**Background**
Robotics clubs and teachers want a small indoor robot that maps rooms, so that students can write navigation software instead of building hardware. They need a two-wheel differential-drive mobile base with a lidar, ready for their own sensors. A one-person 3D-printing workshop will make five a year. Its build space is 250 × 210 × 210 mm, and it can't pay for moulds.

**Goals**
- Turn on the spot within a 500 mm circle.
- Carry 0.5 kg, up to 40 mm high, on top, bolted with M3 screws on a 20 mm grid.
- Take add-on modules at the front and rear of both sides. They bolt on with four M5 screws on 32 × 40 mm. Each weighs up to 0.1 kg, counted in the payload.
- Drive at 0.4 m/s or more on a level floor until the battery is empty.
- Climb a 10° ramp and cross 3 mm carpet strips, loaded.
- Return to its wheels after an abrupt start or reversal.
- Scan all round, unobstructed, to 6 m, at five scans a second.
- Run for 2 hours on a charge.

**Constraints**
- At most 340 mm long, 310 mm wide and 250 mm high, with everything fitted.
- At most 2.5 kg without payload.
- The users' software runs on a Raspberry Pi 4 (56 × 85 mm, M2.5 holes on 49 × 58 mm) with its camera module (M2 holes on 21 × 12.5 mm), looking forward.
- A latching stop button cuts the drive while the computer runs on.
- The battery charges in place. Battery and memory card come out without opening the body.
- Dry rooms up to 30 °C.
- Parts, material and outside work: at most €500 a robot.

## Design

**What the floor asks of the drive**

I plan on 2.3 kg, so 2.8 kg loaded, or 27.5 N. The loaded centre of mass should lie about 45 mm ahead of the axle and 108 mm high with the payload in the middle of the lid. With the payload over a screw grid at the lid's rear, it lies only 34 mm ahead. Both are estimates to check on scales.

- The 10° ramp takes 27.5 × sin 10° = 4.8 N. On 102 mm tyres that is 0.12 N m a wheel.
- Accelerating at 0.3 m/s² adds 0.02 N m a wheel.
- A 3 mm strip under both driven wheels, which carry 20 to 23 N, takes up to 23 × 17.2 mm / 2 = 0.20 N m each.

**Where the wheels stand**

Turning on the spot calls for two separately driven wheels. With the axle in the middle and casters at both ends, a rigid body can hang between its casters on a strip, and the drive loses grip. I put the axle 48 mm behind the middle and the swivel casters 169 mm ahead of it. The driven wheels then carry nearly three quarters of the weight.

One central caster would always touch the floor. But 14 N pressed down on the nose of a front corner mount would then tip the empty robot sideways. Two casters 60 mm apart raise that to about 23 N, so I take two and accept four contacts without suspension.

**When it rears up**

A rear axle has a price. The tyres can pass about 0.7 × 20 = 14 N, which is 5 m/s², while the casters lift at 9.81 × 45/108 = 4.1 m/s², or at 3.1 m/s² with the payload over the rear grid. Two skids on the lower rear wall therefore end 10 mm above the floor. They touch down at 15° of tilt, and the loaded balance point is near 38°, or 31° with the payload over the rear grid. The control ramp is set to 0.3 m/s², since 1 m/s² could lift the casters in a start up the 10° ramp.

Rear modules draw the weight further back. If they are as deep as the 340 mm allow, their middle lies about 102 mm behind the axle. With the other 0.3 kg over the rear grid, the centre of mass of a robot without ballast would lie only 25 − 0.2 × 90/2.6 = 18 mm ahead, and its casters would lift at 9°, short of the ramp's 10°. So a painted steel plate of 36.5 × 50 × 12 mm, or 0.17 kg, lies on the caster shelf under the nuts of the four inner caster screws. It keeps the centre of mass 34 − 0.2 × 90/2.8 = 28 mm ahead.

In reverse the skids are also the first to meet a sill. Each is 12 mm thick and grows from a 6 mm toe radius to 22 mm long at the base plate.

**Two tiers instead of one**

One tier, with battery and computer side by side, needs 85 mm for the computer, 82 for the controller board, 44 for the motors and 6 for the walls, or 217 mm. With a 37 mm caster shelf and 55 mm rear mounts that is 309 of the 340 mm before any room for plugs, and the boards lie among the motor leads. I stack two tiers, each 60 mm high, on a 200 × 140 mm plan. Motors and battery sit low and the boards sit on a middle deck. Every body piece fits the printer.

**A clear view for the lidar**

A lidar between two decks would protect it, but four 12 mm posts at the corners would hide about 25° of the view. It goes on top, on three 28 mm posts. Its belt motor hangs 13.5 mm below its feet, which leaves 14.5 mm over the lid for the fan's air. The lower edge of its windows is nearly 46 mm above the lid, clear of a 40 mm payload. A bought belt-driven triangulation lidar reaches 8 m at 6 turns a second. It suits the €500 better than a dearer time-of-flight unit.

**Motors, shafts and wheels**

The bought 37 mm gearmotor is rated at 0.5 N m, with 1.0 N m at the current limit. It turns at 110 rpm on 12 V, so about 82 rpm on a nearly empty 9 V pack, or 0.44 m/s before rolling friction. A 60 rpm version would give only 0.24 m/s.

The wheel's centre overhangs the gearbox bush by 15 mm. With the casters lifted it carries 14 N, and a sideways skid adds 10 N at the tread. The 6 mm D shaft, taken as 5.5 mm round, then sees (14 × 15 + 10 × 51) / 16.3 = 44 MPa, and 69 MPa combined with the shear from 1.0 N m of torque. Even plain steel yields only at about 235 MPa.

A printed D bore alone would see about 70 MPa on its flat at 1.0 N m, even over the wheel's full 16 mm. That is more than PETG stands. A turned 6061 hub with a set screw takes the torque and passes it to the wheel by four M3 screws. Two O-rings serve as tyres.

**Printing five a year**

Five robots never repay a mould. Body pieces, motor blocks and wheels are printed in PETG, which stands more warmth than PLA beside motors and boards. Plates are 4 mm thick and walls 3 mm. Each piece has one flat side for the bed, and screws run into heat-set inserts or nuts, so no thread is printed. Pegs locate the stack. The holes for the stack's own screws are 0.5 mm longer toward the first peg where they lie more than 80 mm from it, to take up shrinkage.

The side carriers are the exception. To hold modules at both ends they are 280 and 270 mm long, too long for the printer. Splitting them would put a joint in the loaded side plate, so I buy these two sintered in PA12 and keep every other print in-house.

**Power, stop and leads**

An 11.1 V, 3 Ah pack charged to 4.1 V a cell holds about 30 Wh. At a mean 12 W that is 2.5 hours. The stop button opens only the motor rail, and the 5 V converter for the computer stays on the pack. Main switch, stop button and charge socket share a pod at the rear, where the side carriers reach further back than the button.

Motor and battery leads rise through two slots in the deck. Apart from the two motors' leads, which are alike, no lead fits another's header. The lid's fan and USB leads have a fold each, so the lid lifts before it is unplugged. A 60 mm fan under the lid draws air in through the wall openings and up through slots under the computer.

**Building and opening it**

1. The clamp is screwed over the battery bay, and the lower walls are screwed to the base plate from below. The front one already carries casters and ballast.
2. The motor blocks slide in from the sides up to their fences, and the wheels follow.
3. The deck is laid on with its boards. The upper tier, already carrying camera and carriers, is screwed down through it.
4. The pod and the finished lid follow, and the battery goes in last from below.

Two screws free the battery hatch. The memory card comes out through a notch in the right side. Six screws open the lid.

**Check against the brief**

- Size: met. It is 292 × 276 × 223 mm, and 301 mm long with the casters swung forward in reverse.
- Mass: 2.3 kg estimated against 2.5 kg; to be weighed. If it comes out over, the wheels need sparser infill, as each would weigh 0.15 kg solid.
- Turning circle: met, about 425 mm, set by the left front mount.
- Payload and its grid: met. 5 N over the lid's rear slots, where 19.5 mm of a 50 mm strip is left, gives about 3 MPa, where PETG stands 17 MPa even across the layers. A printed twin socket covers six of the 21 grid holes.
- Add-on places: met, with the M5 pattern on all four webs. A module's 1 N, 100 mm beyond the carrier's screws, puts about 0.5 MPa into the 5 mm side plate even if it bent flatwise; PA12 stands over 40.
- Speed: to be tested; 0.44 m/s at 9 V by calculation, before rolling friction.
- Ramp: to be tested. The wheels need only 0.12 of 0.5 N m. The casters stay down to 22° with the payload mid-lid, but only to about 17° with it over the rear grid, and to 14° with rear modules too. In that last case a start uphill lifts them on 10° at 9.81 × (cos 10° × 28/108 − sin 10°) = 0.8 m/s², against the control ramp's 0.3 m/s². A loaded start on 10° must be tried, since at 22 mm the casters would already lift at 0.26 m/s².
- Carpet strips: to be tested. The casters need about 6 N of the 14 N push.
- Return after rearing: to be tested; the skids touch at 15°, before the balance point, which drops to about 26° with rear modules too.
- Scan: met by the lidar's rating, 8 m and 6 scans a second.
- Running time: 2.5 hours calculated; to be tested.
- Stop: met by the separate rail. There is no brake, so whether it holds on a ramp is to be tested. If it rolls, the drive needs one.
- Charging, battery and card: met; the card needs tweezers.
- Computer and camera: met, on their own hole patterns.
- 30 °C rooms: to be tested.
- Build space: met, except for the two bought carriers.
- Cost: not costed, so the €500 isn't shown. The bought units, controller board, hubs, ballast, sintered carriers and filament must be priced before release. In-house prints, stock gearmotors and the simple lidar serve it.

The weakest spot is a skid that hits a sill at full reverse speed. I estimate about 16.6 MPa at its root, ballast included, against 17 MPa across the layers, so this needs a test before anyone reverses fast. An estimate that close is no pass: before release the skids must also become thicker than 12 mm, or the control must cap the reverse speed. Neither is in the model yet. The gearbox bushes have no seals against dust. The computer's USB, Ethernet and HDMI sockets stay inside, so it is worked over Wi-Fi.

design.py (build123d, millimetres) builds the pieces and their assembly, and ends with product, the parts list, where each made piece names the folder of its shop programs. Part 1 of 2:

FILE: design.py
"""A printed differential-drive base with a lidar. The front is -x, the left side -y."""

import math

from build123d import *


# Fasteners
M3_HOLE, M5_HOLE = 3.5, 5.5
INSERT_OVER = 1  # a heat-set insert's hole is this much over its thread
INSERT_L, MODULE_INSERT_L, INSERT_HOLE_DEPTH = 5.7, 4, 7.5
NUTS = {2: (4, 1.6), 3: (5.5, 2.4), 4: (7, 3.2), 5: (8, 4), 8: (13, 4), 16: (19, 3)}  # thread: across flats, height
BUTTON_HEADS = {2.5: (4.7, 1.5, 1.5), 3: (5.7, 1.65, 2)}  # thread: across, high, key
CAP_HEADS = {2: (3.8, 2, 1.5), 3: (5.5, 3, 2.5)}
LOCK_RING_D, LOCK_NUT_H, BOLT_HEAD_H = 6.6, 5, 2.8  # M4 nylon-insert nut and hexagon bolt
LEAD_IN, LAYER = 0.5, 0.2
PLAY = 0.2  # a side, between a print and what goes into it
PILOT_PLAY, NUT_PLAY = 0.15, 0.05  # a side, where a print centres a part, and round a nut that its screw draws in
PEG_D, PEG_L, PEG_FLOAT = 5, 3, 1  # pegs locate the prints in pairs; the second hole is longer by the float
FAR_SCREW, SCREW_FLOAT = 80, 0.5  # so far from the first peg, a screw's hole is longer by the float

# Wheels
WHEEL_D, WHEEL_W, TRACK, AXLE_X = 100, 16, 174, 48
GROOVE_W, GROOVE_DEPTH, GROOVE_PITCH = 3, 2, 7
TYRE_CORD = 3
WHEEL_ANGLE = 30
AXLE_Z = WHEEL_D / 2 - GROOVE_DEPTH + TYRE_CORD
HUB_FLANGE_D, HUB_FLANGE_T, HUB_BOSS_D, HUB_BOSS_L = 34, 3, 16, 6.5
HUB_PCD, HUB_SCREWS, HUB_HOLE, HUB_CHAMFER, HUB_FILLET = 26, 4, 3.4, 0.3, 0.4
SET_SCREW_D, SET_SCREW_L, SET_SCREW_Z = 4, 5, -HUB_BOSS_L / 2

# Body
BODY_L, BODY_W, BODY_R = 200, 140, 20
PLATE_T, WALL_T, TIER_H = 4, 3, 60
BASE_Z = AXLE_Z - 19
WALL_Z = BASE_Z + PLATE_T
DECK_Z = WALL_Z + TIER_H
TIER_Z = DECK_Z + PLATE_T
LID_Z = TIER_Z + TIER_H
TOP_Z = LID_Z + PLATE_T
FRONT_X, REAR_X, SIDE_Y = -BODY_L / 2, BODY_L / 2, BODY_W / 2
RIM_X, RIM_Y, RIM_PITCH = 90, 60, 30  # the row of screw holes round the lid
GRID_D = 6  # the walls' holes, for M5

# Gearmotor JGB37-520 and its block
GEARBOX_D, GEARBOX_L, SHAFT_OFFSET, FACE_PCD, FACE_HOLES, FACE_THREAD_L = 37, 24, 7, 31, 6, 5
BUSH_D, BUSH_L, SHAFT_D, SHAFT_FLAT, SHAFT_L = 12, 6, 6, 5.5, 21.5
CAN_D, CAN_L, ENCODER_L = 33, 23, 13
BLOCK_W, BLOCK_H, BLOCK_FACE_T = 44, 46, 4
BLOCK_TOP_HOLE_X, BLOCK_TOP_HOLE_IN = 11, 7
BLOCK_SCREW_X, BLOCK_SCREW_IN = 17, (5, 19)
MOTOR_Y = SIDE_Y - BLOCK_FACE_T
FENCE_W, FENCE_H = 5, 3

# Lower walls
PILLAR_W = 10
PILLAR_XS = (-76, AXLE_X - (BLOCK_W + PILLAR_W) / 2, AXLE_X + (BLOCK_W + PILLAR_W) / 2)
PILLARS = [(x, y) for x in PILLAR_XS for y in (-RIM_Y, RIM_Y)]
STACK_PEGS = [(PILLAR_XS[1] - 8, y) for y in (-RIM_Y, RIM_Y)]  # base plate, front wall, deck and tier share these axes
SKID_Y, SKID_L, SKID_T, SKID_CLEAR, SKID_ROOT_H = 40, 22, 12, 10, 42
SKID_TOE_R, SKID_TAPER, SKID_FRONT_H = 6, 35, 12
SKID_X = REAR_X - WALL_T - SKID_L / 2
LOWER_HOLE_YS, LOWER_HOLE_Z = (-35, -10, 10, 35), 47.5
PORT_X, PORT_Z, PORT_HOLE_PITCH, PORT_HOLE_D = -45, 29.5, (45, 40), 4.2
PORT_W, PORT_SLOT_H, PORT_SLOT_X, PORT_ROUND_X, PORT_SQUARE = 25, 47, 6.5, -11.5, (-18, 41)
SHELF_W, SHELF_L, SHELF_R, SHELF_HOLE, RIB_T, RIB_H = 100, 37, 3, 5, 5, 10
INNER_RIB_H = 36

# Casters: one-inch plate casters
CASTER_X, CASTER_Y, CASTER_PITCH = -121, 30, (24, 30)
CASTER_PLATE, CASTER_T, CASTER_HOLE = (32, 38), 1, 4.3
CASTER_TRAIL, CASTER_D, CASTER_W, CASTER_CROWN = 12, 26, 13, 5
RACE_D, RACE_H, KINGPIN_D, FORK_ROOF = 24, 5.5, 6, 2.5
FORK_W, FORK_LEG, CASTER_AXLE_D = 21, 9, 4
CASTER_DROP = WALL_Z - CASTER_D / 2
BALLAST = (36.5, 50, 12)  # a steel plate on the caster shelf, between its ribs

# Upper tier
END_HOLE_YS, END_HOLE_ZS = (-42.5, -22.5, 22.5, 42.5), (30, 50)
ARCH_YS, ARCH_W, ARCH_H = (-42.5, -15, 15, 42.5), 10, 15
SIDE_HOLE_XS, SIDE_HOLE_ZS = (-70, -50, -10, 10, 50, 70), (20, 40)
SIDE_SLOT_XS, SIDE_SLOT = (-30, 30), (25, 10)
LUG_T, FOOT_T = 6, 6
REAR_WINDOW, REAR_WINDOW_R, REAR_WINDOW_Z = (64, 32), 4, 32
CARRIER_SCREW_XS, CARRIER_SEAT_T = (SIDE_HOLE_XS[1], SIDE_HOLE_XS[-2]), 2.5
WALL_RIB_W, CARD_NOTCH = 10, (24, 14)

# Camera hood; its holes are those of a Raspberry Pi camera
HOOD_BORE, HOOD_WALL, HOOD_L, HOOD_Z = (12, 22), 2, 8, 34
EAR_D, EAR_T, M2_HOLE = 8, 3, 2.4
CAMERA_PITCH, CAMERA_Z = (21, 12.5), 30
CAMERA_BOARD, CAMERA_PAD = (25, 24, 1), 5

# Side carriers
CARRIER_T, WEB_W, WEB_H, WEB_R, BLEND_R, BLEND_STEP = 5, 60, 80, 10, 15, 0.5
WEB_Y, WEB_Z = SIDE_Y + WEB_W / 2, 50
WEB_PITCH, WEB_BORE, WEB_WINDOW = (32, 40), 11, (30, 15)
NUT_BOSS_D, NUT_BOSS_H, RIGHT_WEB_HOLE = 14, 5, 6.5
BOX_H, COLLAR_D, COLLAR_BORE, COLLAR_FLATS, TROUGH_D = 40, 34, 25, 17, 15
LEFT_BOX, RIGHT_BOX, LEFT_CHANNEL, RIGHT_CHANNEL = 20, 15, 55, 50
LEDGE_SHORT, LEDGE_T, LEDGE_HOLE_X = 15, 5, 10
LEFT_LEDGE_Z = 45
EYE_X, EYE_SIZE, EYE_Z, EYE_HOLE_Z = 7, (6, 7, 10), 11, 9.5
LOOP_XS, LOOP_W, LOOP_OUT, LOOP_D, LOOP_BORE = (20, 40), 5, 3, 10, 5.5

# Rear pod
POD_L, POD_DECK_W, POD_W, POD_R = 33, 100, 116, 8
POD_FLOOR_Z, POD_COLUMN_D, POD_SCREW_Y = 10, 11, 45
POD_POST_Y, POD_POST_PITCH, POD_POST_D, POD_POST_H = 16, 10.5, 8, 13
POD_BOSS_Y, POD_BOSS_PITCH, POD_BOSS_D, POD_BOSS_H = -15.5, 20, 9, 3
POD_SLOT_Y, POD_SLOT = -35.5, (20, 10)
POD_STUD_Y, POD_STUD_Z, POD_STUD_D, POD_STUD_L = 25.5, 47, 8, 7
PANEL_Z, STOP_Y, JACK_Y, ROCKER_Y = 28, -16, 12, 30
ROCKER_BODY, ROCKER_BARB, JACK_D = (12.7, 19), 0.8, 8
STOP_D, STOP_L, STOP_STROKE, STOP_STEM_D = 16, 22, 3, 9

# Lid
GRILLE_D, GRILLE_SLOTS, GRILLE_PITCH, GRILLE_W = 58, 6, 10, 5
LID_GRID_X, LID_GRID_PITCH, LID_GRID = 60, 20, (3, 7)
LID_SLOTS = ((-51, 0, 25), (50, -30, 30), (70, -30, 30))  # x, y, length
LID_SLOT_W = 10
FAN_SIZE, FAN_T, FAN_PITCH, FAN_HUB_D, FAN_BLADES, FAN_SEAT_H = 60, 10, 50, 25, 7, 3
ADAPTER_X, ADAPTER_PITCH = -50, (20, 35)
ADAPTER_BOARD, ADAPTER_DROP = (26, 42), 10
TWIN_AT, TWIN_FOOT, TWIN_FOOT_R, TWIN_POCKET = (60, 30), (50, 30, 7), 5, 3.6
TWIN_BOX_XS, TWIN_BOX, TWIN_BOX_R, TWIN_BORE, TWIN_KEY = (-9, 11), (15, 25, 18), 2, (8, 15), 2.5

# Lidar YDLIDAR X2
LIDAR_X, POST_D, POST_H = -40, 12, 28
POST_SPIGOT, POST_SPIGOT_L = 7, 1.4  # a hexagon, across its flats
LIDAR_FEET = ((-35, 0), (36.5, -17.8), (36.5, 17.8))
LIDAR_Z = TOP_Z + POST_H
LIDAR_FOOT_D, LIDAR_FOOT_H, LIDAR_FOOT_BORE, LIDAR_FOOT_SEAT = 9, 9, 6.5, 5
FRAME_R, FRAME_TAIL_R, FRAME_WALL = 29, 12.5, 1.5
FRAME_BOTTOM, FRAME_FLOOR, FRAME_TOP = 2.5, 7.5, 12.5
HEAD_D, HEAD_BOTTOM, HEAD_TOP, HEAD_SCREW_X = 60, 14, 30.5, 20.5
SPINDLE_X, SPINDLE_D, LIDAR_MOTOR_D, LIDAR_MOTOR_L, PULLEY_D = 44, 2, 24.4, 16, 10
HEAD_GROOVE_D, PULLEY_GROOVE_D, BELT_T, BELT_Z, JOURNAL_D = 45, 7.5, 1.2, 10.2, 25

# Battery, boards and their seats
BATTERY_X, BATTERY, BATTERY_R = -20, (56, 69, 20), 6
BATTERY_PLUG, BATTERY_PLUG_SIZE = (18, 22), (5, 10, 8)  # XT30
BAY, BAY_H, HATCH = (BATTERY[0] + 1, BATTERY[1] + 1), 12, (68, 96)
CLAMP_W, CLAMP_T, CLAMP_Y, PAD_SIZE = 16, 5, 42, (14, 60, 6.6)
BOSS_D, BOSS_H, PCB_T = 8, 6, 1.6
BOARD_X, BOARD_SIZE, BOARD_R, BOARD_PITCH, BOARD_HOLE = 45, (82, 100), 3, (62, 92), 3.2
BOARD_SHIFT = 6  # from the middle of the board's holes to the middle of its outline
BOARD_Z = TIER_Z + BOSS_H
PLUGS = {"battery": (28, 36), "main switch": (28, 7), "stop": (40, -16.5), "left motor": (-13, -44), "right motor": (13, -44),
         "charge": (40, -3), "computer": (2, 44), "fan": (18, 44), "imu": (-26, -20)}  # on the controller board
PH_PITCH, XH_PITCH, VH_PITCH, NV_PITCH, MICRO_FIT_PITCH, XT30_PITCH = 2, 2.5, 3.96, 5, 3, 5  # JST, Molex and Amass plugs
PI_AT, PI_SIZE, PI_PITCH, PI_HOLE_SHIFT, PI_BOSS_D = (-42, 15), (56, 85, 1.4), (49, 58), 10, 6.5  # Raspberry Pi 4
IMU_X, IMU_SIZE, IMU_HOLES = -2, (16, 21), ((-5, -7.5), (-5, 7.5))
MOTOR_SLOT_AT, POWER_SLOT_AT, DECK_SLOT = (45, -58), (45, 58), (24, 12)
TIE_BRIDGE = 6  # from a slot's end to the hole for a cable tie

UP, DOWN, FRONT, REAR, LEFT, RIGHT = (0, 0, 1), (0, 0, -1), (-1, 0, 0), (1, 0, 0), (0, -1, 0), (0, 1, 0)
ON_BASE = (Align.CENTER, Align.CENTER, Align.MIN)
HANGING = (Align.CENTER, Align.CENTER, Align.MAX)


def grid(pitch, centre=(0, 0)):
    """The four corners of a hole pattern."""
    return [(centre[0] + i * pitch[0] / 2, centre[1] + j * pitch[1] / 2) for i in (-1, 1) for j in (-1, 1)]


def circle(d, count, start, centre=(0, 0)):
    """Evenly spaced points on a pitch circle."""
    turns = [math.radians(start + 360 * k / count) for k in range(count)]
    return [(centre[0] + d / 2 * math.cos(t), centre[1] + d / 2 * math.sin(t)) for t in turns]


def seat(at, way):
    """A place on a face whose z axis points out of it."""
    return Plane(origin=at, x_dir=RIGHT if way in (FRONT, REAR) else REAR, z_dir=way).location


def seats(points, z, way=UP):
    return [seat((x, y, z), way) for x, y in points]


def bore(places, d, depth):
    with Locations(*places):
        Cylinder(d / 2, depth, align=HANGING, mode=Mode.SUBTRACT)


def boss(places, d, height):
    with Locations(*places):
        Cylinder(d / 2, height, align=ON_BASE)


def mouth(places, d, size=LEAD_IN):
    """A lead-in chamfer at a hole's mouth."""
    with Locations(*places):
        Cone(d / 2 - size, d / 2 + size, 2 * size, align=HANGING, mode=Mode.SUBTRACT)


def insert_holes(places, thread=3, depth=INSERT_HOLE_DEPTH):
    bore(places, thread + INSERT_OVER, depth)


def pegs(places, length=PEG_L):
    boss(places, PEG_D, length - LEAD_IN)
    with Locations(*[place * Pos(Z=length - LEAD_IN) for place in places]):
        Cone(PEG_D / 2, PEG_D / 2 - LEAD_IN, LEAD_IN, align=ON_BASE)


def long_hole(place, toward, d, spare, depth):
    with BuildSketch(Plane(place.position, toward.position - place.position, Plane(place).z_dir), mode=Mode.PRIVATE) as slot:
        SlotCenterToCenter(spare, d)
    extrude(slot.sketch, amount=depth, dir=-Plane(place).z_dir, mode=Mode.SUBTRACT)


def peg_holes(places, depth=PEG_L + 1):
    """A round hole, and a long one that points at it."""
    first, second = places
    bore([first], PEG_D + 2 * PILOT_PLAY, depth)
    long_hole(second, first, PEG_D + 2 * PILOT_PLAY, PEG_FLOAT, depth)


def pegged_screw_holes(points, peg_points, thickness):
    """M3 holes through a plate that pegs locate: the far ones point at the first peg, and so take up the prints' shrinkage."""
    peg = seat((*peg_points[0], thickness), UP)
    for place in seats(points, thickness):
        if (place.position - peg.position).length > FAR_SCREW:
            long_hole(place, peg, M3_HOLE, SCREW_FLOAT, thickness)
        else:
            bore([place], M3_HOLE, thickness)


def nut_pockets(places, thread, depth, turn=0):
    with BuildSketch(*[Plane(place) for place in places]) as pocket:
        RegularPolygon(NUTS[thread][0] / 2 + NUT_PLAY, 6, major_radius=False, rotation=turn)  # play for the nut
    return [Solid.extrude(face, -depth * Plane(place).z_dir) for face, place in zip(pocket.sketch.faces(), places)]


def side_plane(y):
    """Sketch x and y are the body's x and z; it faces left."""
    return Plane.XZ.offset(-y)


def end_plane(x):
    """Sketch x and y are the body's y and z; it faces the rear."""
    return Plane.YZ.offset(x)


def hull_of_circles(r1, r2, distance):
    """Two circles on the x axis and the band between their tangents."""
    sine = (r1 - r2) / distance
    cosine = math.sqrt(1 - sine * sine)
    with BuildSketch(mode=Mode.PRIVATE) as outline:
        with BuildLine():
            big = ThreePointArc((r1 * sine, r1 * cosine), (-r1, 0), (r1 * sine, -r1 * cosine))
            small = ThreePointArc((distance + r2 * sine, -r2 * cosine), (distance + r2, 0), (distance + r2 * sine, r2 * cosine))
            Line(big @ 1, small @ 0)
            Line(small @ 1, big @ 0)
        make_face()
    return outline.sketch


def wall_outline():
    with BuildSketch() as ring:
        RectangleRounded(BODY_L, BODY_W, BODY_R)
        RectangleRounded(BODY_L - 2 * WALL_T, BODY_W - 2 * WALL_T, BODY_R - WALL_T, mode=Mode.SUBTRACT)
    return ring.sketch


def wall_lugs(points):
    """Round-nosed lugs that reach from the nearest wall to each point."""
    with BuildSketch() as lugs:
        for x, y in points:
            way = Vector(x if abs(x) == RIM_X else 0, y * RIM_X / RIM_Y if abs(y) == RIM_Y else 0).normalized()
            SlotCenterPoint(Vector(x, y) + way * PILLAR_W, Vector(x, y), PILLAR_W)
        RectangleRounded(BODY_L - WALL_T, BODY_W - WALL_T, BODY_R - WALL_T / 2, mode=Mode.INTERSECT)
    return lugs.sketch


# Hole patterns that two pieces share
RIM_HOLES = [(x, k * RIM_PITCH) for x in (-RIM_X, RIM_X) for k in range(-2, 3)] + [(-k * RIM_PITCH, y) for k in range(3) for y in (-RIM_Y, RIM_Y)]
LID_SCREWS = [(x, y) for x in (-RIM_X, -RIM_PITCH, RIM_X) for y in (-RIM_Y, RIM_Y)]
SPARE_RIM_HOLES = [point for point in RIM_HOLES if point not in LID_SCREWS]  # these take nuts, for add-ons
LID_PEGS = [(RIM_PITCH, y) for y in (-RIM_Y, RIM_Y)]  # with these and its middle screws the lid fits one way only
BLOCK_SCREWS = [(AXLE_X + x, side * (MOTOR_Y - inward)) for side in (-1, 1) for x in (-BLOCK_SCREW_X, BLOCK_SCREW_X) for inward in BLOCK_SCREW_IN]
FACE_SCREWS = circle(FACE_PCD, FACE_HOLES, 0, (0, SHAFT_OFFSET))
HUB_HOLES = circle(HUB_PCD, HUB_SCREWS, 45)
CASTER_SCREWS = [point for y in (-CASTER_Y, CASTER_Y) for point in grid(CASTER_PITCH, (CASTER_X, y))]
BALLAST_SCREWS = [point for point in CASTER_SCREWS if abs(point[1]) < CASTER_Y]  # the inner four also hold the ballast
OUTER_SCREWS = [point for point in CASTER_SCREWS if point not in BALLAST_SCREWS]
CLAMP_SCREWS = [(BATTERY_X, y) for y in (-CLAMP_Y, CLAMP_Y)]
CLAMP_RISE = BATTERY[2] + PAD_SIZE[2]
BOARD_SCREWS = grid(BOARD_PITCH, (BOARD_X, 0))
PI_SCREWS = grid(PI_PITCH, (PI_AT[0], PI_AT[1] + PI_HOLE_SHIFT))
IMU_SCREWS = [(IMU_X + x, y) for x, y in IMU_HOLES]
CAMERA_SCREWS = grid(CAMERA_PITCH, (0, CAMERA_Z + CAMERA_PITCH[1] / 2))
CAMERA_X = FRONT_X + WALL_T + CAMERA_PAD
CARRIER_SCREWS = [(x, z) for x in CARRIER_SCREW_XS for z in SIDE_HOLE_ZS]
CARRIER_PEGS = [(x, sum(SIDE_HOLE_ZS) / 2) for x in CARRIER_SCREW_XS]
POD_SCREWS = [(y, z) for y in (-POD_SCREW_Y, POD_SCREW_Y) for z in END_HOLE_ZS]
POD_PEGS = [(y, sum(END_HOLE_ZS) / 2) for y in (-POD_SCREW_Y, POD_SCREW_Y)]
POSTS = [(LIDAR_X + x, y) for x, y in LIDAR_FEET]
FAN_SCREWS = grid((FAN_PITCH, FAN_PITCH))
ADAPTER_SCREWS = grid(ADAPTER_PITCH, (ADAPTER_X, 0))
TWIN_SCREWS = grid((2 * LID_GRID_PITCH, LID_GRID_PITCH), TWIN_AT)


def side_seats(points, side, out=0, way=1):
    """Places on the tier's side, or further out; way -1 turns them to face inward."""
    return [seat((x, side * (SIDE_Y + out), z), (0, way * side, 0)) for x, z in points]


def end_seats(points, x, way):
    return [seat((x, y, z), way) for y, z in points]


def make_base_plate():
    with BuildPart() as base:
        with BuildSketch():
            RectangleRounded(BODY_L, BODY_W, BODY_R)
        extrude(amount=PLATE_T)
        with Locations((BATTERY_X, 0)):  # battery bay, open to the underside
            Box(BAY[0] + 2 * WALL_T, BAY[1] + 2 * WALL_T, PLATE_T + BAY_H, align=ON_BASE)
            Box(*BAY, PLATE_T + BAY_H, align=ON_BASE, mode=Mode.SUBTRACT)
        chamfer(base.faces().sort_by(Axis.Z)[0].inner_wires()[0].edges(), 2 * LEAD_IN)
        for y, spare in ((-SKID_Y, 0), (SKID_Y, PEG_FLOAT)):  # the skids pass through, and so locate the rear wall
            with Locations((SKID_X, y)):
                Box(SKID_L + 2 * PILOT_PLAY, SKID_T + 2 * PILOT_PLAY + spare, PLATE_T, align=ON_BASE, mode=Mode.SUBTRACT)
        with Locations(*[(AXLE_X, side * (MOTOR_Y - GEARBOX_L - FENCE_W / 2), PLATE_T) for side in (-1, 1)]):
            Box(BLOCK_W, FENCE_W, FENCE_H, align=ON_BASE)  # each motor block is pushed home to a fence, which sets its wheel square
        pegs(seats(STACK_PEGS, PLATE_T))
        boss(seats(CLAMP_SCREWS, PLATE_T), PILLAR_W, CLAMP_RISE)
        insert_holes(seats(CLAMP_SCREWS, PLATE_T + CLAMP_RISE) + seats(CLAMP_SCREWS, 0, DOWN))
        bore(seats(BLOCK_SCREWS, PLATE_T), M3_HOLE, PLATE_T)
        pegged_screw_holes(PILLARS, STACK_PEGS, PLATE_T)
    return base.part


def lower_wall(x0, x1):
    """The stretch of the lower tier from x0 to x1, with its pillars."""
    pillars = [(x, y) for x, y in PILLARS if x0 < x < x1]
    with BuildPart() as wall:
        extrude(wall_outline(), amount=TIER_H)
        with BuildSketch():
            with Locations(*[(x, math.copysign((RIM_Y - PILLAR_W / 2 + SIDE_Y - WALL_T / 2) / 2, y)) for x, y in pillars + STACK_PEGS]):
                RectangleRounded(PILLAR_W, SIDE_Y - WALL_T / 2 - RIM_Y + PILLAR_W / 2, 1)
        extrude(amount=TIER_H)
        with Locations(((x0 + x1) / 2, 0)):
            Box(x1 - x0, 2 * BODY_W, TIER_H, align=ON_BASE, mode=Mode.INTERSECT)
        insert_holes(seats(pillars, TIER_H) + seats(pillars, 0, DOWN))
    return wall.part


def make_lower_front_wall():
    sill_x = PILLAR_XS[0] + PILLAR_W / 2
    with BuildPart() as wall:
        add(lower_wall(-BODY_L, AXLE_X - BLOCK_W / 2))
        with BuildSketch() as shelf:
            with Locations((FRONT_X - SHELF_L / 2, 0)):
                Rectangle(SHELF_L, SHELF_W)
            fillet(shelf.vertices().group_by(Axis.X)[0], SHELF_R)
        extrude(amount=PLATE_T)
        with BuildSketch(side_plane(-CASTER_Y), side_plane(CASTER_Y)):  # ribs
            Polygon((FRONT_X - SHELF_L, PLATE_T), (FRONT_X, PLATE_T), (FRONT_X, PLATE_T + RIB_H), align=None)
        extrude(amount=RIB_T / 2, both=True)
        with BuildSketch():  # the shelf goes on inside as far as the pillars
            RectangleRounded(BODY_L - WALL_T, BODY_W - WALL_T, BODY_R - WALL_T / 2)
            with Locations((sill_x, 0)):
                Rectangle(BODY_L, BODY_W, align=(Align.MIN, Align.CENTER), mode=Mode.SUBTRACT)
            with Locations(*PILLARS[:2]):
                Circle(BOSS_D / 2, mode=Mode.SUBTRACT)
        extrude(amount=PLATE_T)
        with BuildSketch(side_plane(-CASTER_Y), side_plane(CASTER_Y)):  # inner ribs
            Polygon((FRONT_X + WALL_T, PLATE_T), (sill_x, PLATE_T), (FRONT_X + WALL_T, PLATE_T + INNER_RIB_H), align=None)
        extrude(amount=RIB_T / 2, both=True)
        peg_holes(seats(STACK_PEGS, 0, DOWN))
        pegs(seats(STACK_PEGS, TIER_H), PLATE_T + PEG_L)
        bore(seats(CASTER_SCREWS, PLATE_T), SHELF_HOLE, PLATE_T)
        bore([seat((FRONT_X, y, LOWER_HOLE_Z), FRONT) for y in LOWER_HOLE_YS], GRID_D, WALL_T)
        with BuildSketch(side_plane(-SIDE_Y), side_plane(SIDE_Y)):  # side ports
            with Locations((PORT_X, PORT_Z)):
                with Locations((PORT_SLOT_X, 0)):
                    SlotOverall(PORT_SLOT_H, PORT_W, rotation=90)
                with Locations((PORT_ROUND_X, 0)):
                    Circle(PORT_W / 2)
                with Locations((PORT_SQUARE[0], 0)):
                    Rectangle(PORT_SLOT_X - PORT_SQUARE[0], PORT_SQUARE[1], align=(Align.MIN, Align.CENTER))
                with Locations(*grid(PORT_HOLE_PITCH)):
                    Circle(PORT_HOLE_D / 2)
        extrude(amount=WALL_T, both=True, mode=Mode.SUBTRACT)
    return wall.part


def make_lower_rear_wall():
    """If the robot rears, its two skids meet the floor at 15 degrees, long before it would go over, and it drops back.

    In reverse they are the first to meet a door sill, so each grows from its toe to a deep root.
    """
    front, back, toe = SKID_X - SKID_L / 2, SKID_X + SKID_L / 2, SKID_CLEAR + SKID_TOE_R - WALL_Z
    toe_centre, taper = Vector(back - SKID_TOE_R, toe), math.radians(SKID_TAPER)
    tangent = toe_centre - SKID_TOE_R * Vector(math.cos(taper), math.sin(taper))
    knee = tangent.Y + (tangent.X - front) / math.tan(taper)
    with BuildPart() as wall:
        add(lower_wall(AXLE_X + BLOCK_W / 2, BODY_L))
        with BuildSketch(side_plane(-SKID_Y), side_plane(SKID_Y)):  # skids
            Polygon((front, knee), (tangent.X, tangent.Y), (back, toe), (back, SKID_ROOT_H), (front, SKID_FRONT_H), align=None)
            with Locations(toe_centre):
                Circle(SKID_TOE_R)
        extrude(amount=SKID_T / 2, both=True)
        chamfer([edge for edge in wall.edges().filter_by(GeomType.CIRCLE) if edge.center().Z < toe], LEAD_IN)
        bore([seat((REAR_X, y, LOWER_HOLE_Z), REAR) for y in LOWER_HOLE_YS], GRID_D, WALL_T)
    return wall.part


def make_motor_block():
    """z is the axle, pointing out from the gearbox's face; y is up."""
    bottom = WALL_Z - AXLE_Z
    with BuildPart() as block:
        with BuildSketch(Plane.XY.offset(-GEARBOX_L)):
            with Locations((0, bottom + BLOCK_H / 2)):
                Rectangle(BLOCK_W - 2 * PLAY, BLOCK_H)  # it slides out of its gap in the wall
        extrude(amount=GEARBOX_L + BLOCK_FACE_T)
        sleeve = [seat((0, SHAFT_OFFSET, -GEARBOX_L), DOWN)]
        bore(sleeve, GEARBOX_D + 2 * PLAY, GEARBOX_L)  # JGB37 gearbox
        mouth(sleeve, GEARBOX_D + 2 * PLAY)
        bore(seats([(0, 0)], BLOCK_FACE_T), BUSH_D + 2 * PLAY, BLOCK_FACE_T)
        mouth(seats([(0, 0)], 0, DOWN), BUSH_D + 2 * PLAY)
        bore(seats(FACE_SCREWS, BLOCK_FACE_T), M3_HOLE, BLOCK_FACE_T)
        bore([seat((x, bottom + BLOCK_H, BLOCK_FACE_T - BLOCK_TOP_HOLE_IN), RIGHT) for x in (-BLOCK_TOP_HOLE_X, BLOCK_TOP_HOLE_X)], M3_HOLE, BLOCK_H / 4)
        insert_holes([seat((x, bottom, -inward), LEFT) for x in (-BLOCK_SCREW_X, BLOCK_SCREW_X) for inward in BLOCK_SCREW_IN])
    return block.part


def shaft_section(play=0.0):
    """The gearmotor's 6 mm D shaft, its flat toward -y."""
    with BuildSketch() as section:
        Circle(SHAFT_D / 2 + play)
        with Locations((0, SHAFT_D / 2 - SHAFT_FLAT - play)):
            Rectangle(SHAFT_D, SHAFT_D, align=(Align.CENTER, Align.MAX), mode=Mode.SUBTRACT)
    return section.sketch


def make_wheel():
    with BuildPart() as wheel:
        with BuildSketch(Plane.XZ):
            Rectangle(WHEEL_D / 2, WHEEL_W, align=Align.MIN)
            with Locations(*[(WHEEL_D / 2, (WHEEL_W + way * GROOVE_PITCH) / 2) for way in (-1, 1)]):
                SlotOverall(2 * GROOVE_DEPTH, GROOVE_W, mode=Mode.SUBTRACT)
        revolve(axis=Axis.Z)
        extrude(shaft_section(PILOT_PLAY), amount=WHEEL_W, mode=Mode.SUBTRACT)  # play on the 6 mm D shaft
        recess = seats([(0, 0)], 0, DOWN)
        bore(recess, HUB_FLANGE_D + 2 * PILOT_PLAY, HUB_FLANGE_T)  # pilot for the hub
        mouth(recess, HUB_FLANGE_D + 2 * PILOT_PLAY)
        chamfer(wheel.faces().filter_by(Plane.XY).sort_by(Axis.Z)[1].inner_wires()[0].edges(), LEAD_IN)
        insert_holes(seats(HUB_HOLES, HUB_FLANGE_T, DOWN))
    return wheel.part


def make_hub():
    with BuildPart() as hub:
        with BuildSketch(Plane.XZ) as section:
            Polygon((SHAFT_D / 2, -HUB_BOSS_L), (HUB_BOSS_D / 2, -HUB_BOSS_L), (HUB_BOSS_D / 2, 0), (HUB_FLANGE_D / 2, 0),
                    (HUB_FLANGE_D / 2, HUB_FLANGE_T), (SHAFT_D / 2, HUB_FLANGE_T), align=None)  # 6 H7 for the D shaft
            chamfer([v for v in section.vertices() if (v.X, v.Y) != (HUB_BOSS_D / 2, 0)], HUB_CHAMFER)
            fillet(section.vertices().sort_by_distance((HUB_BOSS_D / 2, 0))[0], HUB_FILLET)
        revolve(axis=Axis.Z)
        bore(seats(HUB_HOLES, HUB_FLANGE_T), HUB_HOLE, HUB_FLANGE_T)
        bore([seat((0, -HUB_BOSS_D / 2, SET_SCREW_Z), LEFT)], SET_SCREW_D, HUB_BOSS_D / 2)
    return hub.part


def make_battery_clamp():
    with BuildPart() as clamp:
        with BuildSketch():
            SlotCenterToCenter(2 * CLAMP_Y, CLAMP_W, rotation=90)
        extrude(amount=CLAMP_T)
        bore(seats([(0, -CLAMP_Y), (0, CLAMP_Y)], CLAMP_T), M3_HOLE, CLAMP_T)
    return clamp.part


def make_battery_hatch():
    """Its pilot enters the bay and lifts the pack against the clamp's foam."""
    with BuildPart() as hatch:
        with BuildSketch():
            RectangleRounded(*HATCH, BOSS_D)
        extrude(amount=-WALL_T)
        with BuildSketch():
            RectangleRounded(BAY[0] - 2 * PLAY, BAY[1] - 2 * PLAY, 1)
        extrude(amount=PLATE_T)
        chamfer(hatch.faces().sort_by(Axis.Z)[-1].edges(), LEAD_IN)
        bore(seats([(0, -CLAMP_Y), (0, CLAMP_Y)], 0), M3_HOLE, WALL_T)
    return hatch.part


def make_middle_deck():
    with BuildPart() as deck:
        with BuildSketch():
            RectangleRounded(BODY_L, BODY_W, BODY_R)
            with Locations(MOTOR_SLOT_AT, POWER_SLOT_AT):  # ways for the leads
                SlotOverall(*DECK_SLOT, mode=Mode.SUBTRACT)
        extrude(amount=PLATE_T)
        chamfer([edge for face in deck.faces().filter_by(Plane.XY) for way in face.inner_wires() for edge in way.edges()], 2 * LEAD_IN)
        with BuildSketch():
            with Locations(PI_AT):  # air from the lower tier rises under the computer
                with GridLocations(0, 2 * GRILLE_PITCH, 1, 4):
                    SlotOverall(PI_PITCH[0] - 2 * BOSS_D, GRILLE_PITCH)
            with Locations(*[(x + DECK_SLOT[0] / 2 + TIE_BRIDGE, y) for x, y in (MOTOR_SLOT_AT, POWER_SLOT_AT)]):
                Circle(M3_HOLE / 2)
        extrude(amount=PLATE_T, mode=Mode.SUBTRACT)
        boss(seats(BOARD_SCREWS, PLATE_T), BOSS_D, BOSS_H)
        boss(seats(PI_SCREWS + IMU_SCREWS, PLATE_T), PI_BOSS_D, BOSS_H)
        insert_holes(seats(BOARD_SCREWS, PLATE_T + BOSS_H))
        insert_holes(seats(PI_SCREWS + IMU_SCREWS, PLATE_T + BOSS_H), 2.5)
        pegged_screw_holes(PILLARS, STACK_PEGS, PLATE_T)
        peg_holes(seats(STACK_PEGS, PLATE_T), PLATE_T)
    return deck.part


def side_pattern(side):
    """The open holes and slots that a side of the tier and its carrier share."""
    with BuildSketch() as pattern:
        with Locations(*[(x, z) for x in SIDE_HOLE_XS if x not in CARRIER_SCREW_XS for z in SIDE_HOLE_ZS]):
            Circle(GRID_D / 2)
        with Locations(*[(x, TIER_H / 2) for x in SIDE_SLOT_XS]):
            SlotOverall(*SIDE_SLOT, rotation=90)
        if side > 0:  # the computer's microSD card comes out through this notch
            with Locations((PI_AT[0], 0)):
                RectangleRounded(CARD_NOTCH[0], 2 * CARD_NOTCH[1], REAR_WINDOW_R)
    return pattern.sketch


def make_upper_tier():
    with BuildPart() as tier:
        extrude(wall_outline(), amount=TIER_H)
        for side in (-1, 1):
            extrude(side_plane(side * SIDE_Y) * side_pattern(side), amount=WALL_T, both=True, mode=Mode.SUBTRACT)
            with Locations(*[(x, side * (SIDE_Y - INSERT_HOLE_DEPTH / 2), TIER_H) for x in CARRIER_SCREW_XS]):  # ribs for the carrier's inserts
                Box(WALL_RIB_W, INSERT_HOLE_DEPTH, TIER_H - SIDE_HOLE_ZS[0] + WALL_RIB_W / 2, align=HANGING)
            insert_holes(side_seats(CARRIER_SCREWS, side))
            peg_holes(side_seats(CARRIER_PEGS, side))
        with Locations(*[(REAR_X - INSERT_HOLE_DEPTH / 2, y, TIER_H) for y, _ in POD_PEGS]):  # ribs for the pod's inserts
            Box(INSERT_HOLE_DEPTH, WALL_RIB_W, TIER_H - END_HOLE_ZS[0] + WALL_RIB_W / 2, align=HANGING)
        insert_holes(end_seats(POD_SCREWS, REAR_X, REAR))
        peg_holes(end_seats(POD_PEGS, REAR_X, REAR))
        with BuildSketch(end_plane(FRONT_X)):
            with Locations(*[(y, z) for y in END_HOLE_YS for z in END_HOLE_ZS]):
                Circle(GRID_D / 2)
            with Locations(*[(y, 0) for y in ARCH_YS]):
                SlotOverall(2 * ARCH_H, ARCH_W, rotation=90)
            with Locations((0, HOOD_Z)):
                RectangleRounded(*HOOD_BORE, 1)
        extrude(amount=WALL_T, mode=Mode.SUBTRACT)
        with BuildSketch(end_plane(REAR_X)):  # way for the pod's leads, and for a straight driver to the camera's screws
            with Locations((0, REAR_WINDOW_Z)):
                RectangleRounded(*REAR_WINDOW, REAR_WINDOW_R)
        extrude(amount=-WALL_T, mode=Mode.SUBTRACT)
        extrude(Plane.XY.offset(TIER_H) * wall_lugs(RIM_HOLES + LID_PEGS), amount=LUG_T, dir=DOWN)  # lugs under the lid
        bore(seats(RIM_HOLES, TIER_H), M3_HOLE, LUG_T)
        insert_holes(seats(LID_SCREWS, TIER_H), depth=LUG_T)
        peg_holes(seats(LID_PEGS, TIER_H), LUG_T)
        add(nut_pockets(seats(SPARE_RIM_HOLES, TIER_H - LUG_T, DOWN), 3, NUTS[3][1]), mode=Mode.SUBTRACT)
        extrude(wall_lugs(PILLARS + STACK_PEGS), amount=FOOT_T, dir=UP)  # feet over the pillars
        pegged_screw_holes(PILLARS, STACK_PEGS, FOOT_T)
        peg_holes(seats(STACK_PEGS, FOOT_T), FOOT_T)
        with BuildSketch(end_plane(FRONT_X + WALL_T)):  # pads for the camera
            with Locations(*[(way * CAMERA_PITCH[0] / 2, CAMERA_Z - CAMERA_PAD) for way in (-1, 1)]):
                Rectangle(CAMERA_PAD + 1, TIER_H - CAMERA_Z + CAMERA_PAD, align=(Align.CENTER, Align.MIN))
        extrude(amount=CAMERA_PAD)
        bore([seat((FRONT_X, y, z), FRONT) for y, z in CAMERA_SCREWS], M2_HOLE, WALL_T + CAMERA_PAD)
    return tier.part


def make_camera_hood():
    """z points out from the front wall; x is across, y is up from the tier's foot."""
    with BuildPart() as hood:
        with BuildSketch():
            for y, z in CAMERA_SCREWS:
                SlotCenterPoint((y / 2, z), (y, z), EAR_D)
        extrude(amount=EAR_T)
        with BuildSketch():
            with Locations((0, HOOD_Z)):
                RectangleRounded(HOOD_BORE[0] + 2 * HOOD_WALL, HOOD_BORE[1] + 2 * HOOD_WALL, 1 + HOOD_WALL)
        extrude(amount=HOOD_L)
        with BuildSketch():
            with Locations((0, HOOD_Z)):
                RectangleRounded(*HOOD_BORE, 1)
        extrude(amount=HOOD_L, mode=Mode.SUBTRACT)
        bore(seats(CAMERA_SCREWS, EAR_T), M2_HOLE, EAR_T)
        add(nut_pockets(seats(CAMERA_SCREWS, EAR_T), 2, NUTS[2][1], 30), mode=Mode.SUBTRACT)
    return hood.part


def carrier(side, box_depth, channel_depth, ledge_z, web_radius):
    """What both carriers have: side plate, front web with box and collar, rear channel with ledge, eyes and loops."""
    inner, outer, middle = side * SIDE_Y, side * (SIDE_Y + WEB_W), side * WEB_Y
    blend_x = FRONT_X + CARRIER_T
    with BuildPart() as body:
        with BuildSketch(side_plane(inner)):
            with Locations((blend_x, 0)):
                Rectangle(REAR_X - blend_x, TIER_H + BLEND_R, align=Align.MIN)
            with Locations(((blend_x + REAR_X) / 2, TIER_H + BLEND_R)):
                SlotOverall(REAR_X - blend_x - 2 * BLEND_STEP, 2 * BLEND_R, mode=Mode.SUBTRACT)
            add(side_pattern(side), mode=Mode.SUBTRACT)
        extrude(amount=CARRIER_T, dir=(0, side, 0))
        bore(side_seats(CARRIER_SCREWS, side, CARRIER_T), GRID_D, CARRIER_T - CARRIER_SEAT_T)
        bore(side_seats(CARRIER_SCREWS, side, CARRIER_T), M3_HOLE, CARRIER_T)  # four holes have a seat for a sunk screw head
        pegs(side_seats(CARRIER_PEGS, side, way=-1))
        with BuildSketch(end_plane(FRONT_X)) as web:
            with Locations((middle, WEB_H / 2)):
                Rectangle(WEB_W, WEB_H)
            if web_radius:
                fillet([v for v in web.vertices() if abs(v.X - outer) < 1], web_radius)
            with Locations((middle, WEB_Z)):
                Rectangle(*WEB_WINDOW, mode=Mode.SUBTRACT)
                Circle(COLLAR_BORE / 2, mode=Mode.SUBTRACT)
        extrude(amount=CARRIER_T)
        with BuildSketch(Plane.XY.offset(WEB_Z)):  # box
            with Locations((FRONT_X, middle)):
                Rectangle(box_depth, WEB_W, align=(Align.MAX, Align.CENTER))
                Rectangle(box_depth - CARRIER_T, WEB_W - 2 * CARRIER_T, align=(Align.MAX, Align.CENTER), mode=Mode.SUBTRACT)
        extrude(amount=BOX_H / 2, both=True)
        boss([seat((FRONT_X - box_depth, middle, WEB_Z), FRONT)], COLLAR_D, CARRIER_T)
        with BuildSketch(end_plane(FRONT_X - box_depth)):
            with Locations((middle, WEB_Z)):
                Circle(COLLAR_BORE / 2)
                Rectangle(COLLAR_FLATS, COLLAR_D, mode=Mode.INTERSECT)
        extrude(amount=CARRIER_T, both=True, mode=Mode.SUBTRACT)
        with BuildSketch(end_plane(REAR_X)):
            with Locations((middle, WEB_H / 2)):
                Rectangle(WEB_W, WEB_H)
            with Locations((middle, WEB_Z)):
                Rectangle(*WEB_WINDOW, mode=Mode.SUBTRACT)
        extrude(amount=CARRIER_T)
        with BuildSketch(side_plane(inner), side_plane(outer - side * CARRIER_T)) as flange:
            with Locations((REAR_X, 0)):
                Rectangle(channel_depth, WEB_H, align=Align.MIN)
            fillet(flange.vertices().group_by(Axis.X)[-1], WEB_R)
        extrude(amount=CARRIER_T, dir=(0, side, 0))
        with Locations((REAR_X + CARRIER_T, middle, ledge_z)):
            Box(channel_depth - LEDGE_SHORT, WEB_WINDOW[0], LEDGE_T, align=(Align.MIN, Align.CENTER, Align.MAX))
        bore(seats([(REAR_X + LEDGE_HOLE_X, middle)], ledge_z), M3_HOLE, LEDGE_T)
        eye_y = outer + side * EYE_SIZE[1] / 2
        with Locations(*[(REAR_X + EYE_X, eye_y, WEB_Z + way * EYE_Z) for way in (-1, 1)]):
            Box(*EYE_SIZE)
        bore([seat((REAR_X, eye_y, WEB_Z + way * EYE_HOLE_Z), FRONT) for way in (-1, 1)], M3_HOLE, 2 * EYE_X)
        with BuildSketch(*[end_plane(REAR_X + x) for x in LOOP_XS]):  # loops for cable ties
            with Locations((outer, WEB_Z)):
                SlotCenterToCenter(2 * LOOP_OUT, LOOP_D)
                SlotCenterToCenter(2 * LOOP_OUT, LOOP_BORE, mode=Mode.SUBTRACT)
            with Locations((middle, WEB_Z)):
                Rectangle(WEB_W, WEB_H, mode=Mode.SUBTRACT)
        extrude(amount=LOOP_W)
    return body.part


def web_bolts(side, x, way):
    return [seat((x, y, z), way) for y, z in grid(WEB_PITCH, (side * WEB_Y, WEB_Z))]


def web_bores(side, x, way):
    return [seat((x, side * WEB_Y, WEB_Z + k * WEB_PITCH[1] / 2), way) for k in (-1, 1)]


def nut_bosses(side, x, way, hole):
    """Four bosses on a web's face, each with a pocket for an M5 nut."""
    boss(web_bolts(side, x, way), NUT_BOSS_D, NUT_BOSS_H)
    tops = web_bolts(side, x + way[0] * NUT_BOSS_H, way)
    bore(tops, hole, NUT_BOSS_H + CARRIER_T)
    add(nut_pockets(tops, 5, NUTS[5][1], 30), mode=Mode.SUBTRACT)


def make_left_carrier():
    with BuildPart() as left:
        add(carrier(-1, LEFT_BOX, LEFT_CHANNEL, LEFT_LEDGE_Z, WEB_R))
        bore(web_bolts(-1, FRONT_X, FRONT), M5_HOLE, CARRIER_T)
        nut_bosses(-1, REAR_X, FRONT, M5_HOLE)
        bore(web_bores(-1, FRONT_X, FRONT) + web_bores(-1, REAR_X, FRONT), WEB_BORE, CARRIER_T)
    return left.part


def make_right_carrier():
    with BuildPart() as right:
        add(carrier(1, RIGHT_BOX, RIGHT_CHANNEL, WEB_Z - WEB_WINDOW[1] / 2, 0))
        with BuildSketch(end_plane(FRONT_X)):  # troughs across the box
            with Locations((WEB_Y, WEB_Z)):
                with GridLocations(0, WEB_PITCH[1], 1, 2):
                    Circle(TROUGH_D / 2)
                Rectangle(WEB_W, BOX_H, mode=Mode.INTERSECT)
        extrude(amount=CARRIER_T - RIGHT_BOX)
        nut_bosses(1, FRONT_X, FRONT, M5_HOLE)
        nut_bosses(1, REAR_X + CARRIER_T, REAR, RIGHT_WEB_HOLE)
        bore(web_bores(1, FRONT_X + CARRIER_T, REAR), WEB_BORE, RIGHT_BOX + 2 * CARRIER_T)
        bore(web_bores(1, REAR_X, FRONT), WEB_BORE, CARRIER_T)
    return right.part


def make_rear_pod():
    """x runs back from the tier's rear wall; z = 0 is the tier's foot."""
    roof, back, middle = TIER_H - WALL_T, POD_L - WALL_T, POD_L / 2
    with BuildPart() as pod:
        with BuildSketch(Plane.YZ):
            with Locations((0, (POD_FLOOR_Z + roof) / 2)):
                RectangleRounded(POD_W, roof - POD_FLOOR_Z, POD_R)
            with Locations((0, roof)):
                Rectangle(POD_DECK_W, 2 * WALL_T)
        extrude(amount=POD_L)
        with BuildSketch(Plane.YZ):
            with Locations((0, (POD_FLOOR_Z + roof) / 2)):
                RectangleRounded(POD_W - 2 * WALL_T, roof - POD_FLOOR_Z - 2 * WALL_T, POD_R - WALL_T)
            with Locations((0, roof - WALL_T)):
                Rectangle(POD_DECK_W - 2 * WALL_T, 2 * WALL_T)
            with Locations(*[(y, TIER_H) for y, _ in POD_PEGS]):  # two columns carry the screws from the panel to the tier
                SlotCenterToCenter(2 * (TIER_H - END_HOLE_ZS[0]), POD_COLUMN_D, rotation=90, mode=Mode.SUBTRACT)
        extrude(amount=back, mode=Mode.SUBTRACT)
        bore(end_seats(POD_SCREWS, POD_L, REAR), M3_HOLE, POD_L)
        pegs(end_seats(POD_PEGS, 0, FRONT))
        studs = (-POD_STUD_Y, POD_STUD_Y)
        boss([seat((back, y, POD_STUD_Z), FRONT) for y in studs], POD_STUD_D, POD_STUD_L)
        bore([seat((back - POD_STUD_L, y, POD_STUD_Z), FRONT) for y in studs], M3_HOLE, POD_STUD_L)
        with BuildSketch(Plane.XY.offset(TIER_H)):
            with Locations((middle, POD_POST_Y)):
                SlotCenterToCenter(POD_POST_PITCH, POD_POST_D)
        extrude(amount=POD_POST_H)
        bore(seats([(middle + way * POD_POST_PITCH / 2, POD_POST_Y) for way in (-1, 1)], TIER_H + POD_POST_H), M3_HOLE, POD_POST_H + WALL_T)
        low_bosses = [(middle + way * POD_BOSS_PITCH / 2, POD_BOSS_Y) for way in (-1, 1)]
        boss(seats(low_bosses, TIER_H), POD_BOSS_D, POD_BOSS_H)
        bore(seats(low_bosses, TIER_H + POD_BOSS_H), M3_HOLE, POD_BOSS_H + WALL_T)
        with BuildSketch(Plane.XY.offset(TIER_H)):
            with Locations((middle, POD_SLOT_Y)):
                SlotOverall(*POD_SLOT)
        extrude(amount=-WALL_T, mode=Mode.SUBTRACT)
        with BuildSketch(end_plane(POD_L)):  # KCD1 rocker, 16 mm button and M8 socket
            with Locations((ROCKER_Y, PANEL_Z)):
                Rectangle(ROCKER_BODY[0] + 2 * PLAY, ROCKER_BODY[1] + 2 * PLAY)
            with Locations((STOP_Y, PANEL_Z)):
                Circle(STOP_D / 2 + PLAY)
            with Locations((JACK_Y, PANEL_Z)):
                Circle(JACK_D / 2 + PLAY)
        extrude(amount=-WALL_T, mode=Mode.SUBTRACT)
    return pod.part


def make_lid():
    with BuildPart() as lid:
        with BuildSketch(mode=Mode.PRIVATE) as grille:
            with GridLocations(GRILLE_PITCH, 0, GRILLE_SLOTS, 1):
                Rectangle(GRILLE_W, GRILLE_D)
            Circle(GRILLE_D / 2, mode=Mode.INTERSECT)
            for _, y in POSTS[1:]:  # one slot stops short of the lidar's posts
                with Locations((-GRILLE_PITCH / 2, y + math.copysign(POST_D / 2, y))):
                    Rectangle(GRILLE_PITCH, 2 * POST_D, mode=Mode.SUBTRACT)
        with BuildSketch():
            RectangleRounded(BODY_L, BODY_W, BODY_R)
            add(grille.sketch, mode=Mode.SUBTRACT)
            for x, y, length in LID_SLOTS:
                with Locations((x, y)):
                    SlotOverall(length, LID_SLOT_W, rotation=90, mode=Mode.SUBTRACT)
            with Locations((LID_GRID_X, 0)):
                with GridLocations(LID_GRID_PITCH, LID_GRID_PITCH, *LID_GRID):
                    Circle(M3_HOLE / 2, mode=Mode.SUBTRACT)
        extrude(amount=PLATE_T)
        with BuildSketch():  # seat for a 60 mm fan
            RectangleRounded(FAN_SIZE + 2, FAN_SIZE + 2, PLATE_T)
            Circle(GRILLE_D / 2, mode=Mode.SUBTRACT)
        extrude(amount=-FAN_SEAT_H)
        boss(seats(ADAPTER_SCREWS, 0, DOWN), BOSS_D, ADAPTER_DROP)
        pegs(seats(LID_PEGS, 0, DOWN))
        with BuildSketch(Plane.XY.offset(PLATE_T)):  # sockets under the posts
            with Locations(*POSTS):
                RegularPolygon(POST_SPIGOT / 2 + PILOT_PLAY, 6, major_radius=False)
        extrude(amount=-POST_SPIGOT_L, mode=Mode.SUBTRACT)
        with Locations(*seats(POSTS, PLATE_T - POST_SPIGOT_L)):  # a slot and a square, a layer each, let the socket's floor be bridged round its hole
            Box(M3_HOLE, POST_SPIGOT + 2 * PILOT_PLAY, LAYER, align=HANGING, mode=Mode.SUBTRACT)
            Box(M3_HOLE, M3_HOLE, 2 * LAYER, align=HANGING, mode=Mode.SUBTRACT)
        bore(seats(SPARE_RIM_HOLES + POSTS + FAN_SCREWS + ADAPTER_SCREWS, PLATE_T), M3_HOLE, PLATE_T + ADAPTER_DROP)
        pegged_screw_holes(LID_SCREWS, LID_PEGS, PLATE_T)
        insert_holes(seats(FAN_SCREWS, -FAN_SEAT_H, DOWN), depth=FAN_SEAT_H + PLATE_T - 1)
        insert_holes(seats(ADAPTER_SCREWS, -ADAPTER_DROP, DOWN))
    return lid.part

def make_lidar_post():
    with BuildPart() as post:
        with BuildSketch():
            Circle(POST_D / 2)
        extrude(amount=POST_H)
        with BuildSketch():  # the spigot centres it in the lid and keeps it from turning
            RegularPolygon(POST_SPIGOT / 2, 6, major_radius=False)
        extrude(amount=-POST_SPIGOT_L)
        chamfer(post.edges().group_by(Axis.Z)[0], HUB_CHAMFER)
        insert_holes([seat((0, 0, POST_H), UP), seat((0, 0, -POST_SPIGOT_L), DOWN)])
    return post.part


def make_twin_socket():
    foot_h = TWIN_FOOT[2]
    holes = [(i * LID_GRID_PITCH, j * LID_GRID_PITCH / 2) for i in (-1, 0, 1) for j in (-1, 1)]
    with BuildPart() as twin:
        with BuildSketch():
            RectangleRounded(*TWIN_FOOT[:2], TWIN_FOOT_R)
        extrude(amount=foot_h)
        with BuildSketch(Plane.XY.offset(foot_h)):
            with Locations(*[(x, 0) for x in TWIN_BOX_XS]):
                RectangleRounded(*TWIN_BOX[:2], TWIN_BOX_R)
                Rectangle(*TWIN_BORE, mode=Mode.SUBTRACT)
                with Locations(*grid(TWIN_BORE)[2:]):
                    Rectangle(TWIN_KEY, TWIN_KEY, mode=Mode.SUBTRACT)
        extrude(amount=TWIN_BOX[2])
        bore(seats(holes, foot_h), M3_HOLE, foot_h)
        add(nut_pockets(seats(holes, foot_h + WALL_T), 3, TWIN_POCKET + WALL_T, 30), mode=Mode.SUBTRACT)
    return twin.part


def make_ballast():
    """It keeps the casters down on a ramp when modules hang at the rear."""
    with BuildPart() as ballast:
        with Locations((FRONT_X - SHELF_L, 0)):
            Box(*BALLAST, align=(Align.MIN, Align.CENTER, Align.MIN))
        chamfer(ballast.edges(), LEAD_IN)
        bore(seats(BALLAST_SCREWS, BALLAST[2]), CASTER_HOLE, BALLAST[2])
    return ballast.part


def make_controller_board():
    with BuildPart() as board:
        with BuildSketch():
            with Locations((BOARD_SHIFT, 0)):
                RectangleRounded(*BOARD_SIZE, BOARD_R)
        extrude(amount=PCB_T)
        bore(seats(grid(BOARD_PITCH), PCB_T), BOARD_HOLE, PCB_T)
    return board.part


# Bought units

MOTOR_SOCKET = (0, SHAFT_OFFSET + CAN_D / 2, 3 - GEARBOX_L - CAN_L - ENCODER_L)


def make_gearmotor():
    with BuildPart() as case:
        boss([seat((0, SHAFT_OFFSET, 0), DOWN)], GEARBOX_D, GEARBOX_L)
        boss([seat((0, SHAFT_OFFSET, -GEARBOX_L), DOWN)], CAN_D, CAN_L)
        boss([seat((0, SHAFT_OFFSET, -GEARBOX_L - CAN_L), DOWN)], BUSH_D, ENCODER_L)  # magnet disc
        boss([seat((0, SHAFT_OFFSET, MOTOR_SOCKET[2] + 3), UP)], CAN_D, PCB_T)  # Hall board
        with Locations(MOTOR_SOCKET):
            Box(14, 7, 6, align=(Align.CENTER, Align.MAX, Align.CENTER))  # keyed six-way socket
        boss(seats([(0, 0)], 0), BUSH_D, BUSH_L)
        bore(seats([(0, 0)], BUSH_L), SHAFT_D + 0.04, 2 * BUSH_L)
        bore(seats(FACE_SCREWS, 0), 3, FACE_THREAD_L)
    return case.part


def make_gearmotor_shaft():
    with BuildPart() as shaft:
        boss(seats([(0, 0)], -BUSH_L + 0.1), SHAFT_D, 2 * BUSH_L)
        extrude(shaft_section(), amount=SHAFT_L)
    return shaft.part


def make_tyre():
    with BuildPart() as tyre:  # as it sits in its groove
        Torus(AXLE_Z - TYRE_CORD / 2, TYRE_CORD / 2)
    return tyre.part


def make_caster_plate():
    with BuildPart() as plate:
        with BuildSketch():
            RectangleRounded(*CASTER_PLATE, SHELF_R)
        extrude(amount=-CASTER_T)
        bore(seats(grid(CASTER_PITCH), 0), CASTER_HOLE, CASTER_T)
        boss([seat((0, 0, -CASTER_T), DOWN)], RACE_D, RACE_H)
        boss([seat((0, 0, -CASTER_T), DOWN)], KINGPIN_D, RACE_H + FORK_ROOF + 0.2)
        boss([seat((0, 0, -CASTER_T - RACE_H - FORK_ROOF - 0.2), DOWN)], KINGPIN_D + 3, CASTER_T)
    return plate.part


def make_caster_fork():
    """It trails toward +x."""
    top, toe, heel = -CASTER_T - RACE_H - 0.1, CASTER_TRAIL + FORK_LEG / 2, CASTER_TRAIL - FORK_LEG / 2
    with BuildPart() as fork:
        with BuildSketch(Plane.XY.offset(top)):
            Circle(RACE_D / 2)
            Rectangle(toe, FORK_W, align=(Align.MIN, Align.CENTER))
        extrude(amount=-WALL_Z)
        with BuildSketch(Plane.XY.offset(top - FORK_ROOF)):
            Circle(RACE_D / 2 - CASTER_T)
            Rectangle(RACE_D, FORK_W - 2 * CASTER_T, align=(Align.MIN, Align.CENTER))
        extrude(amount=-WALL_Z, mode=Mode.SUBTRACT)
        with BuildSketch(Plane.XZ):
            Polygon((-RACE_D / 2, top), (-RACE_D / 2, top - FORK_ROOF), (heel, -CASTER_DROP), (toe, -CASTER_DROP), (toe, top), align=None)
            with Locations((CASTER_TRAIL, -CASTER_DROP)):
                Circle(FORK_LEG / 2)
        extrude(amount=RACE_D, both=True, mode=Mode.INTERSECT)
        bore([seat((0, 0, top), UP)], KINGPIN_D + 0.1, FORK_ROOF)
        boss([seat((CASTER_TRAIL, -FORK_W / 2, -CASTER_DROP), RIGHT)], CASTER_AXLE_D, FORK_W)
        boss([seat((CASTER_TRAIL, -FORK_W / 2, -CASTER_DROP), LEFT)], FORK_LEG - 0.5, 1.5)  # the axle's head
        with BuildSketch(side_plane(FORK_W / 2)):  # its nut
            with Locations((CASTER_TRAIL, -CASTER_DROP)):
                RegularPolygon(NUTS[CASTER_AXLE_D][0] / 2, 6, major_radius=False)
        extrude(amount=-2)
        boss([seat((CASTER_TRAIL, FORK_W / 2, -CASTER_DROP), RIGHT)], CASTER_AXLE_D, 2.5)
    return fork.part


def make_caster_wheel():
    with BuildPart() as wheel:
        with BuildSketch(Plane.XZ) as section:
            Rectangle(CASTER_D / 2, CASTER_W, align=(Align.MIN, Align.CENTER))
            fillet(section.vertices().group_by(Axis.X)[-1], CASTER_CROWN)
            with Locations((0, CASTER_W / 2), (0, -CASTER_W / 2)):
                Rectangle(CASTER_D / 2 - CASTER_CROWN + 0.5, 5, align=(Align.MIN, Align.CENTER), mode=Mode.SUBTRACT)
            Rectangle(CASTER_AXLE_D, FORK_W - 2 * CASTER_T - 0.4, align=(Align.MIN, Align.CENTER))
            Rectangle(CASTER_AXLE_D / 2 + 0.05, FORK_W, align=(Align.MIN, Align.CENTER), mode=Mode.SUBTRACT)
        revolve(axis=Axis.Z)
    return wheel.part


LIDAR_SOCKET = (LID_SLOTS[0][0] - LIDAR_X, 0, FRAME_BOTTOM - 4)
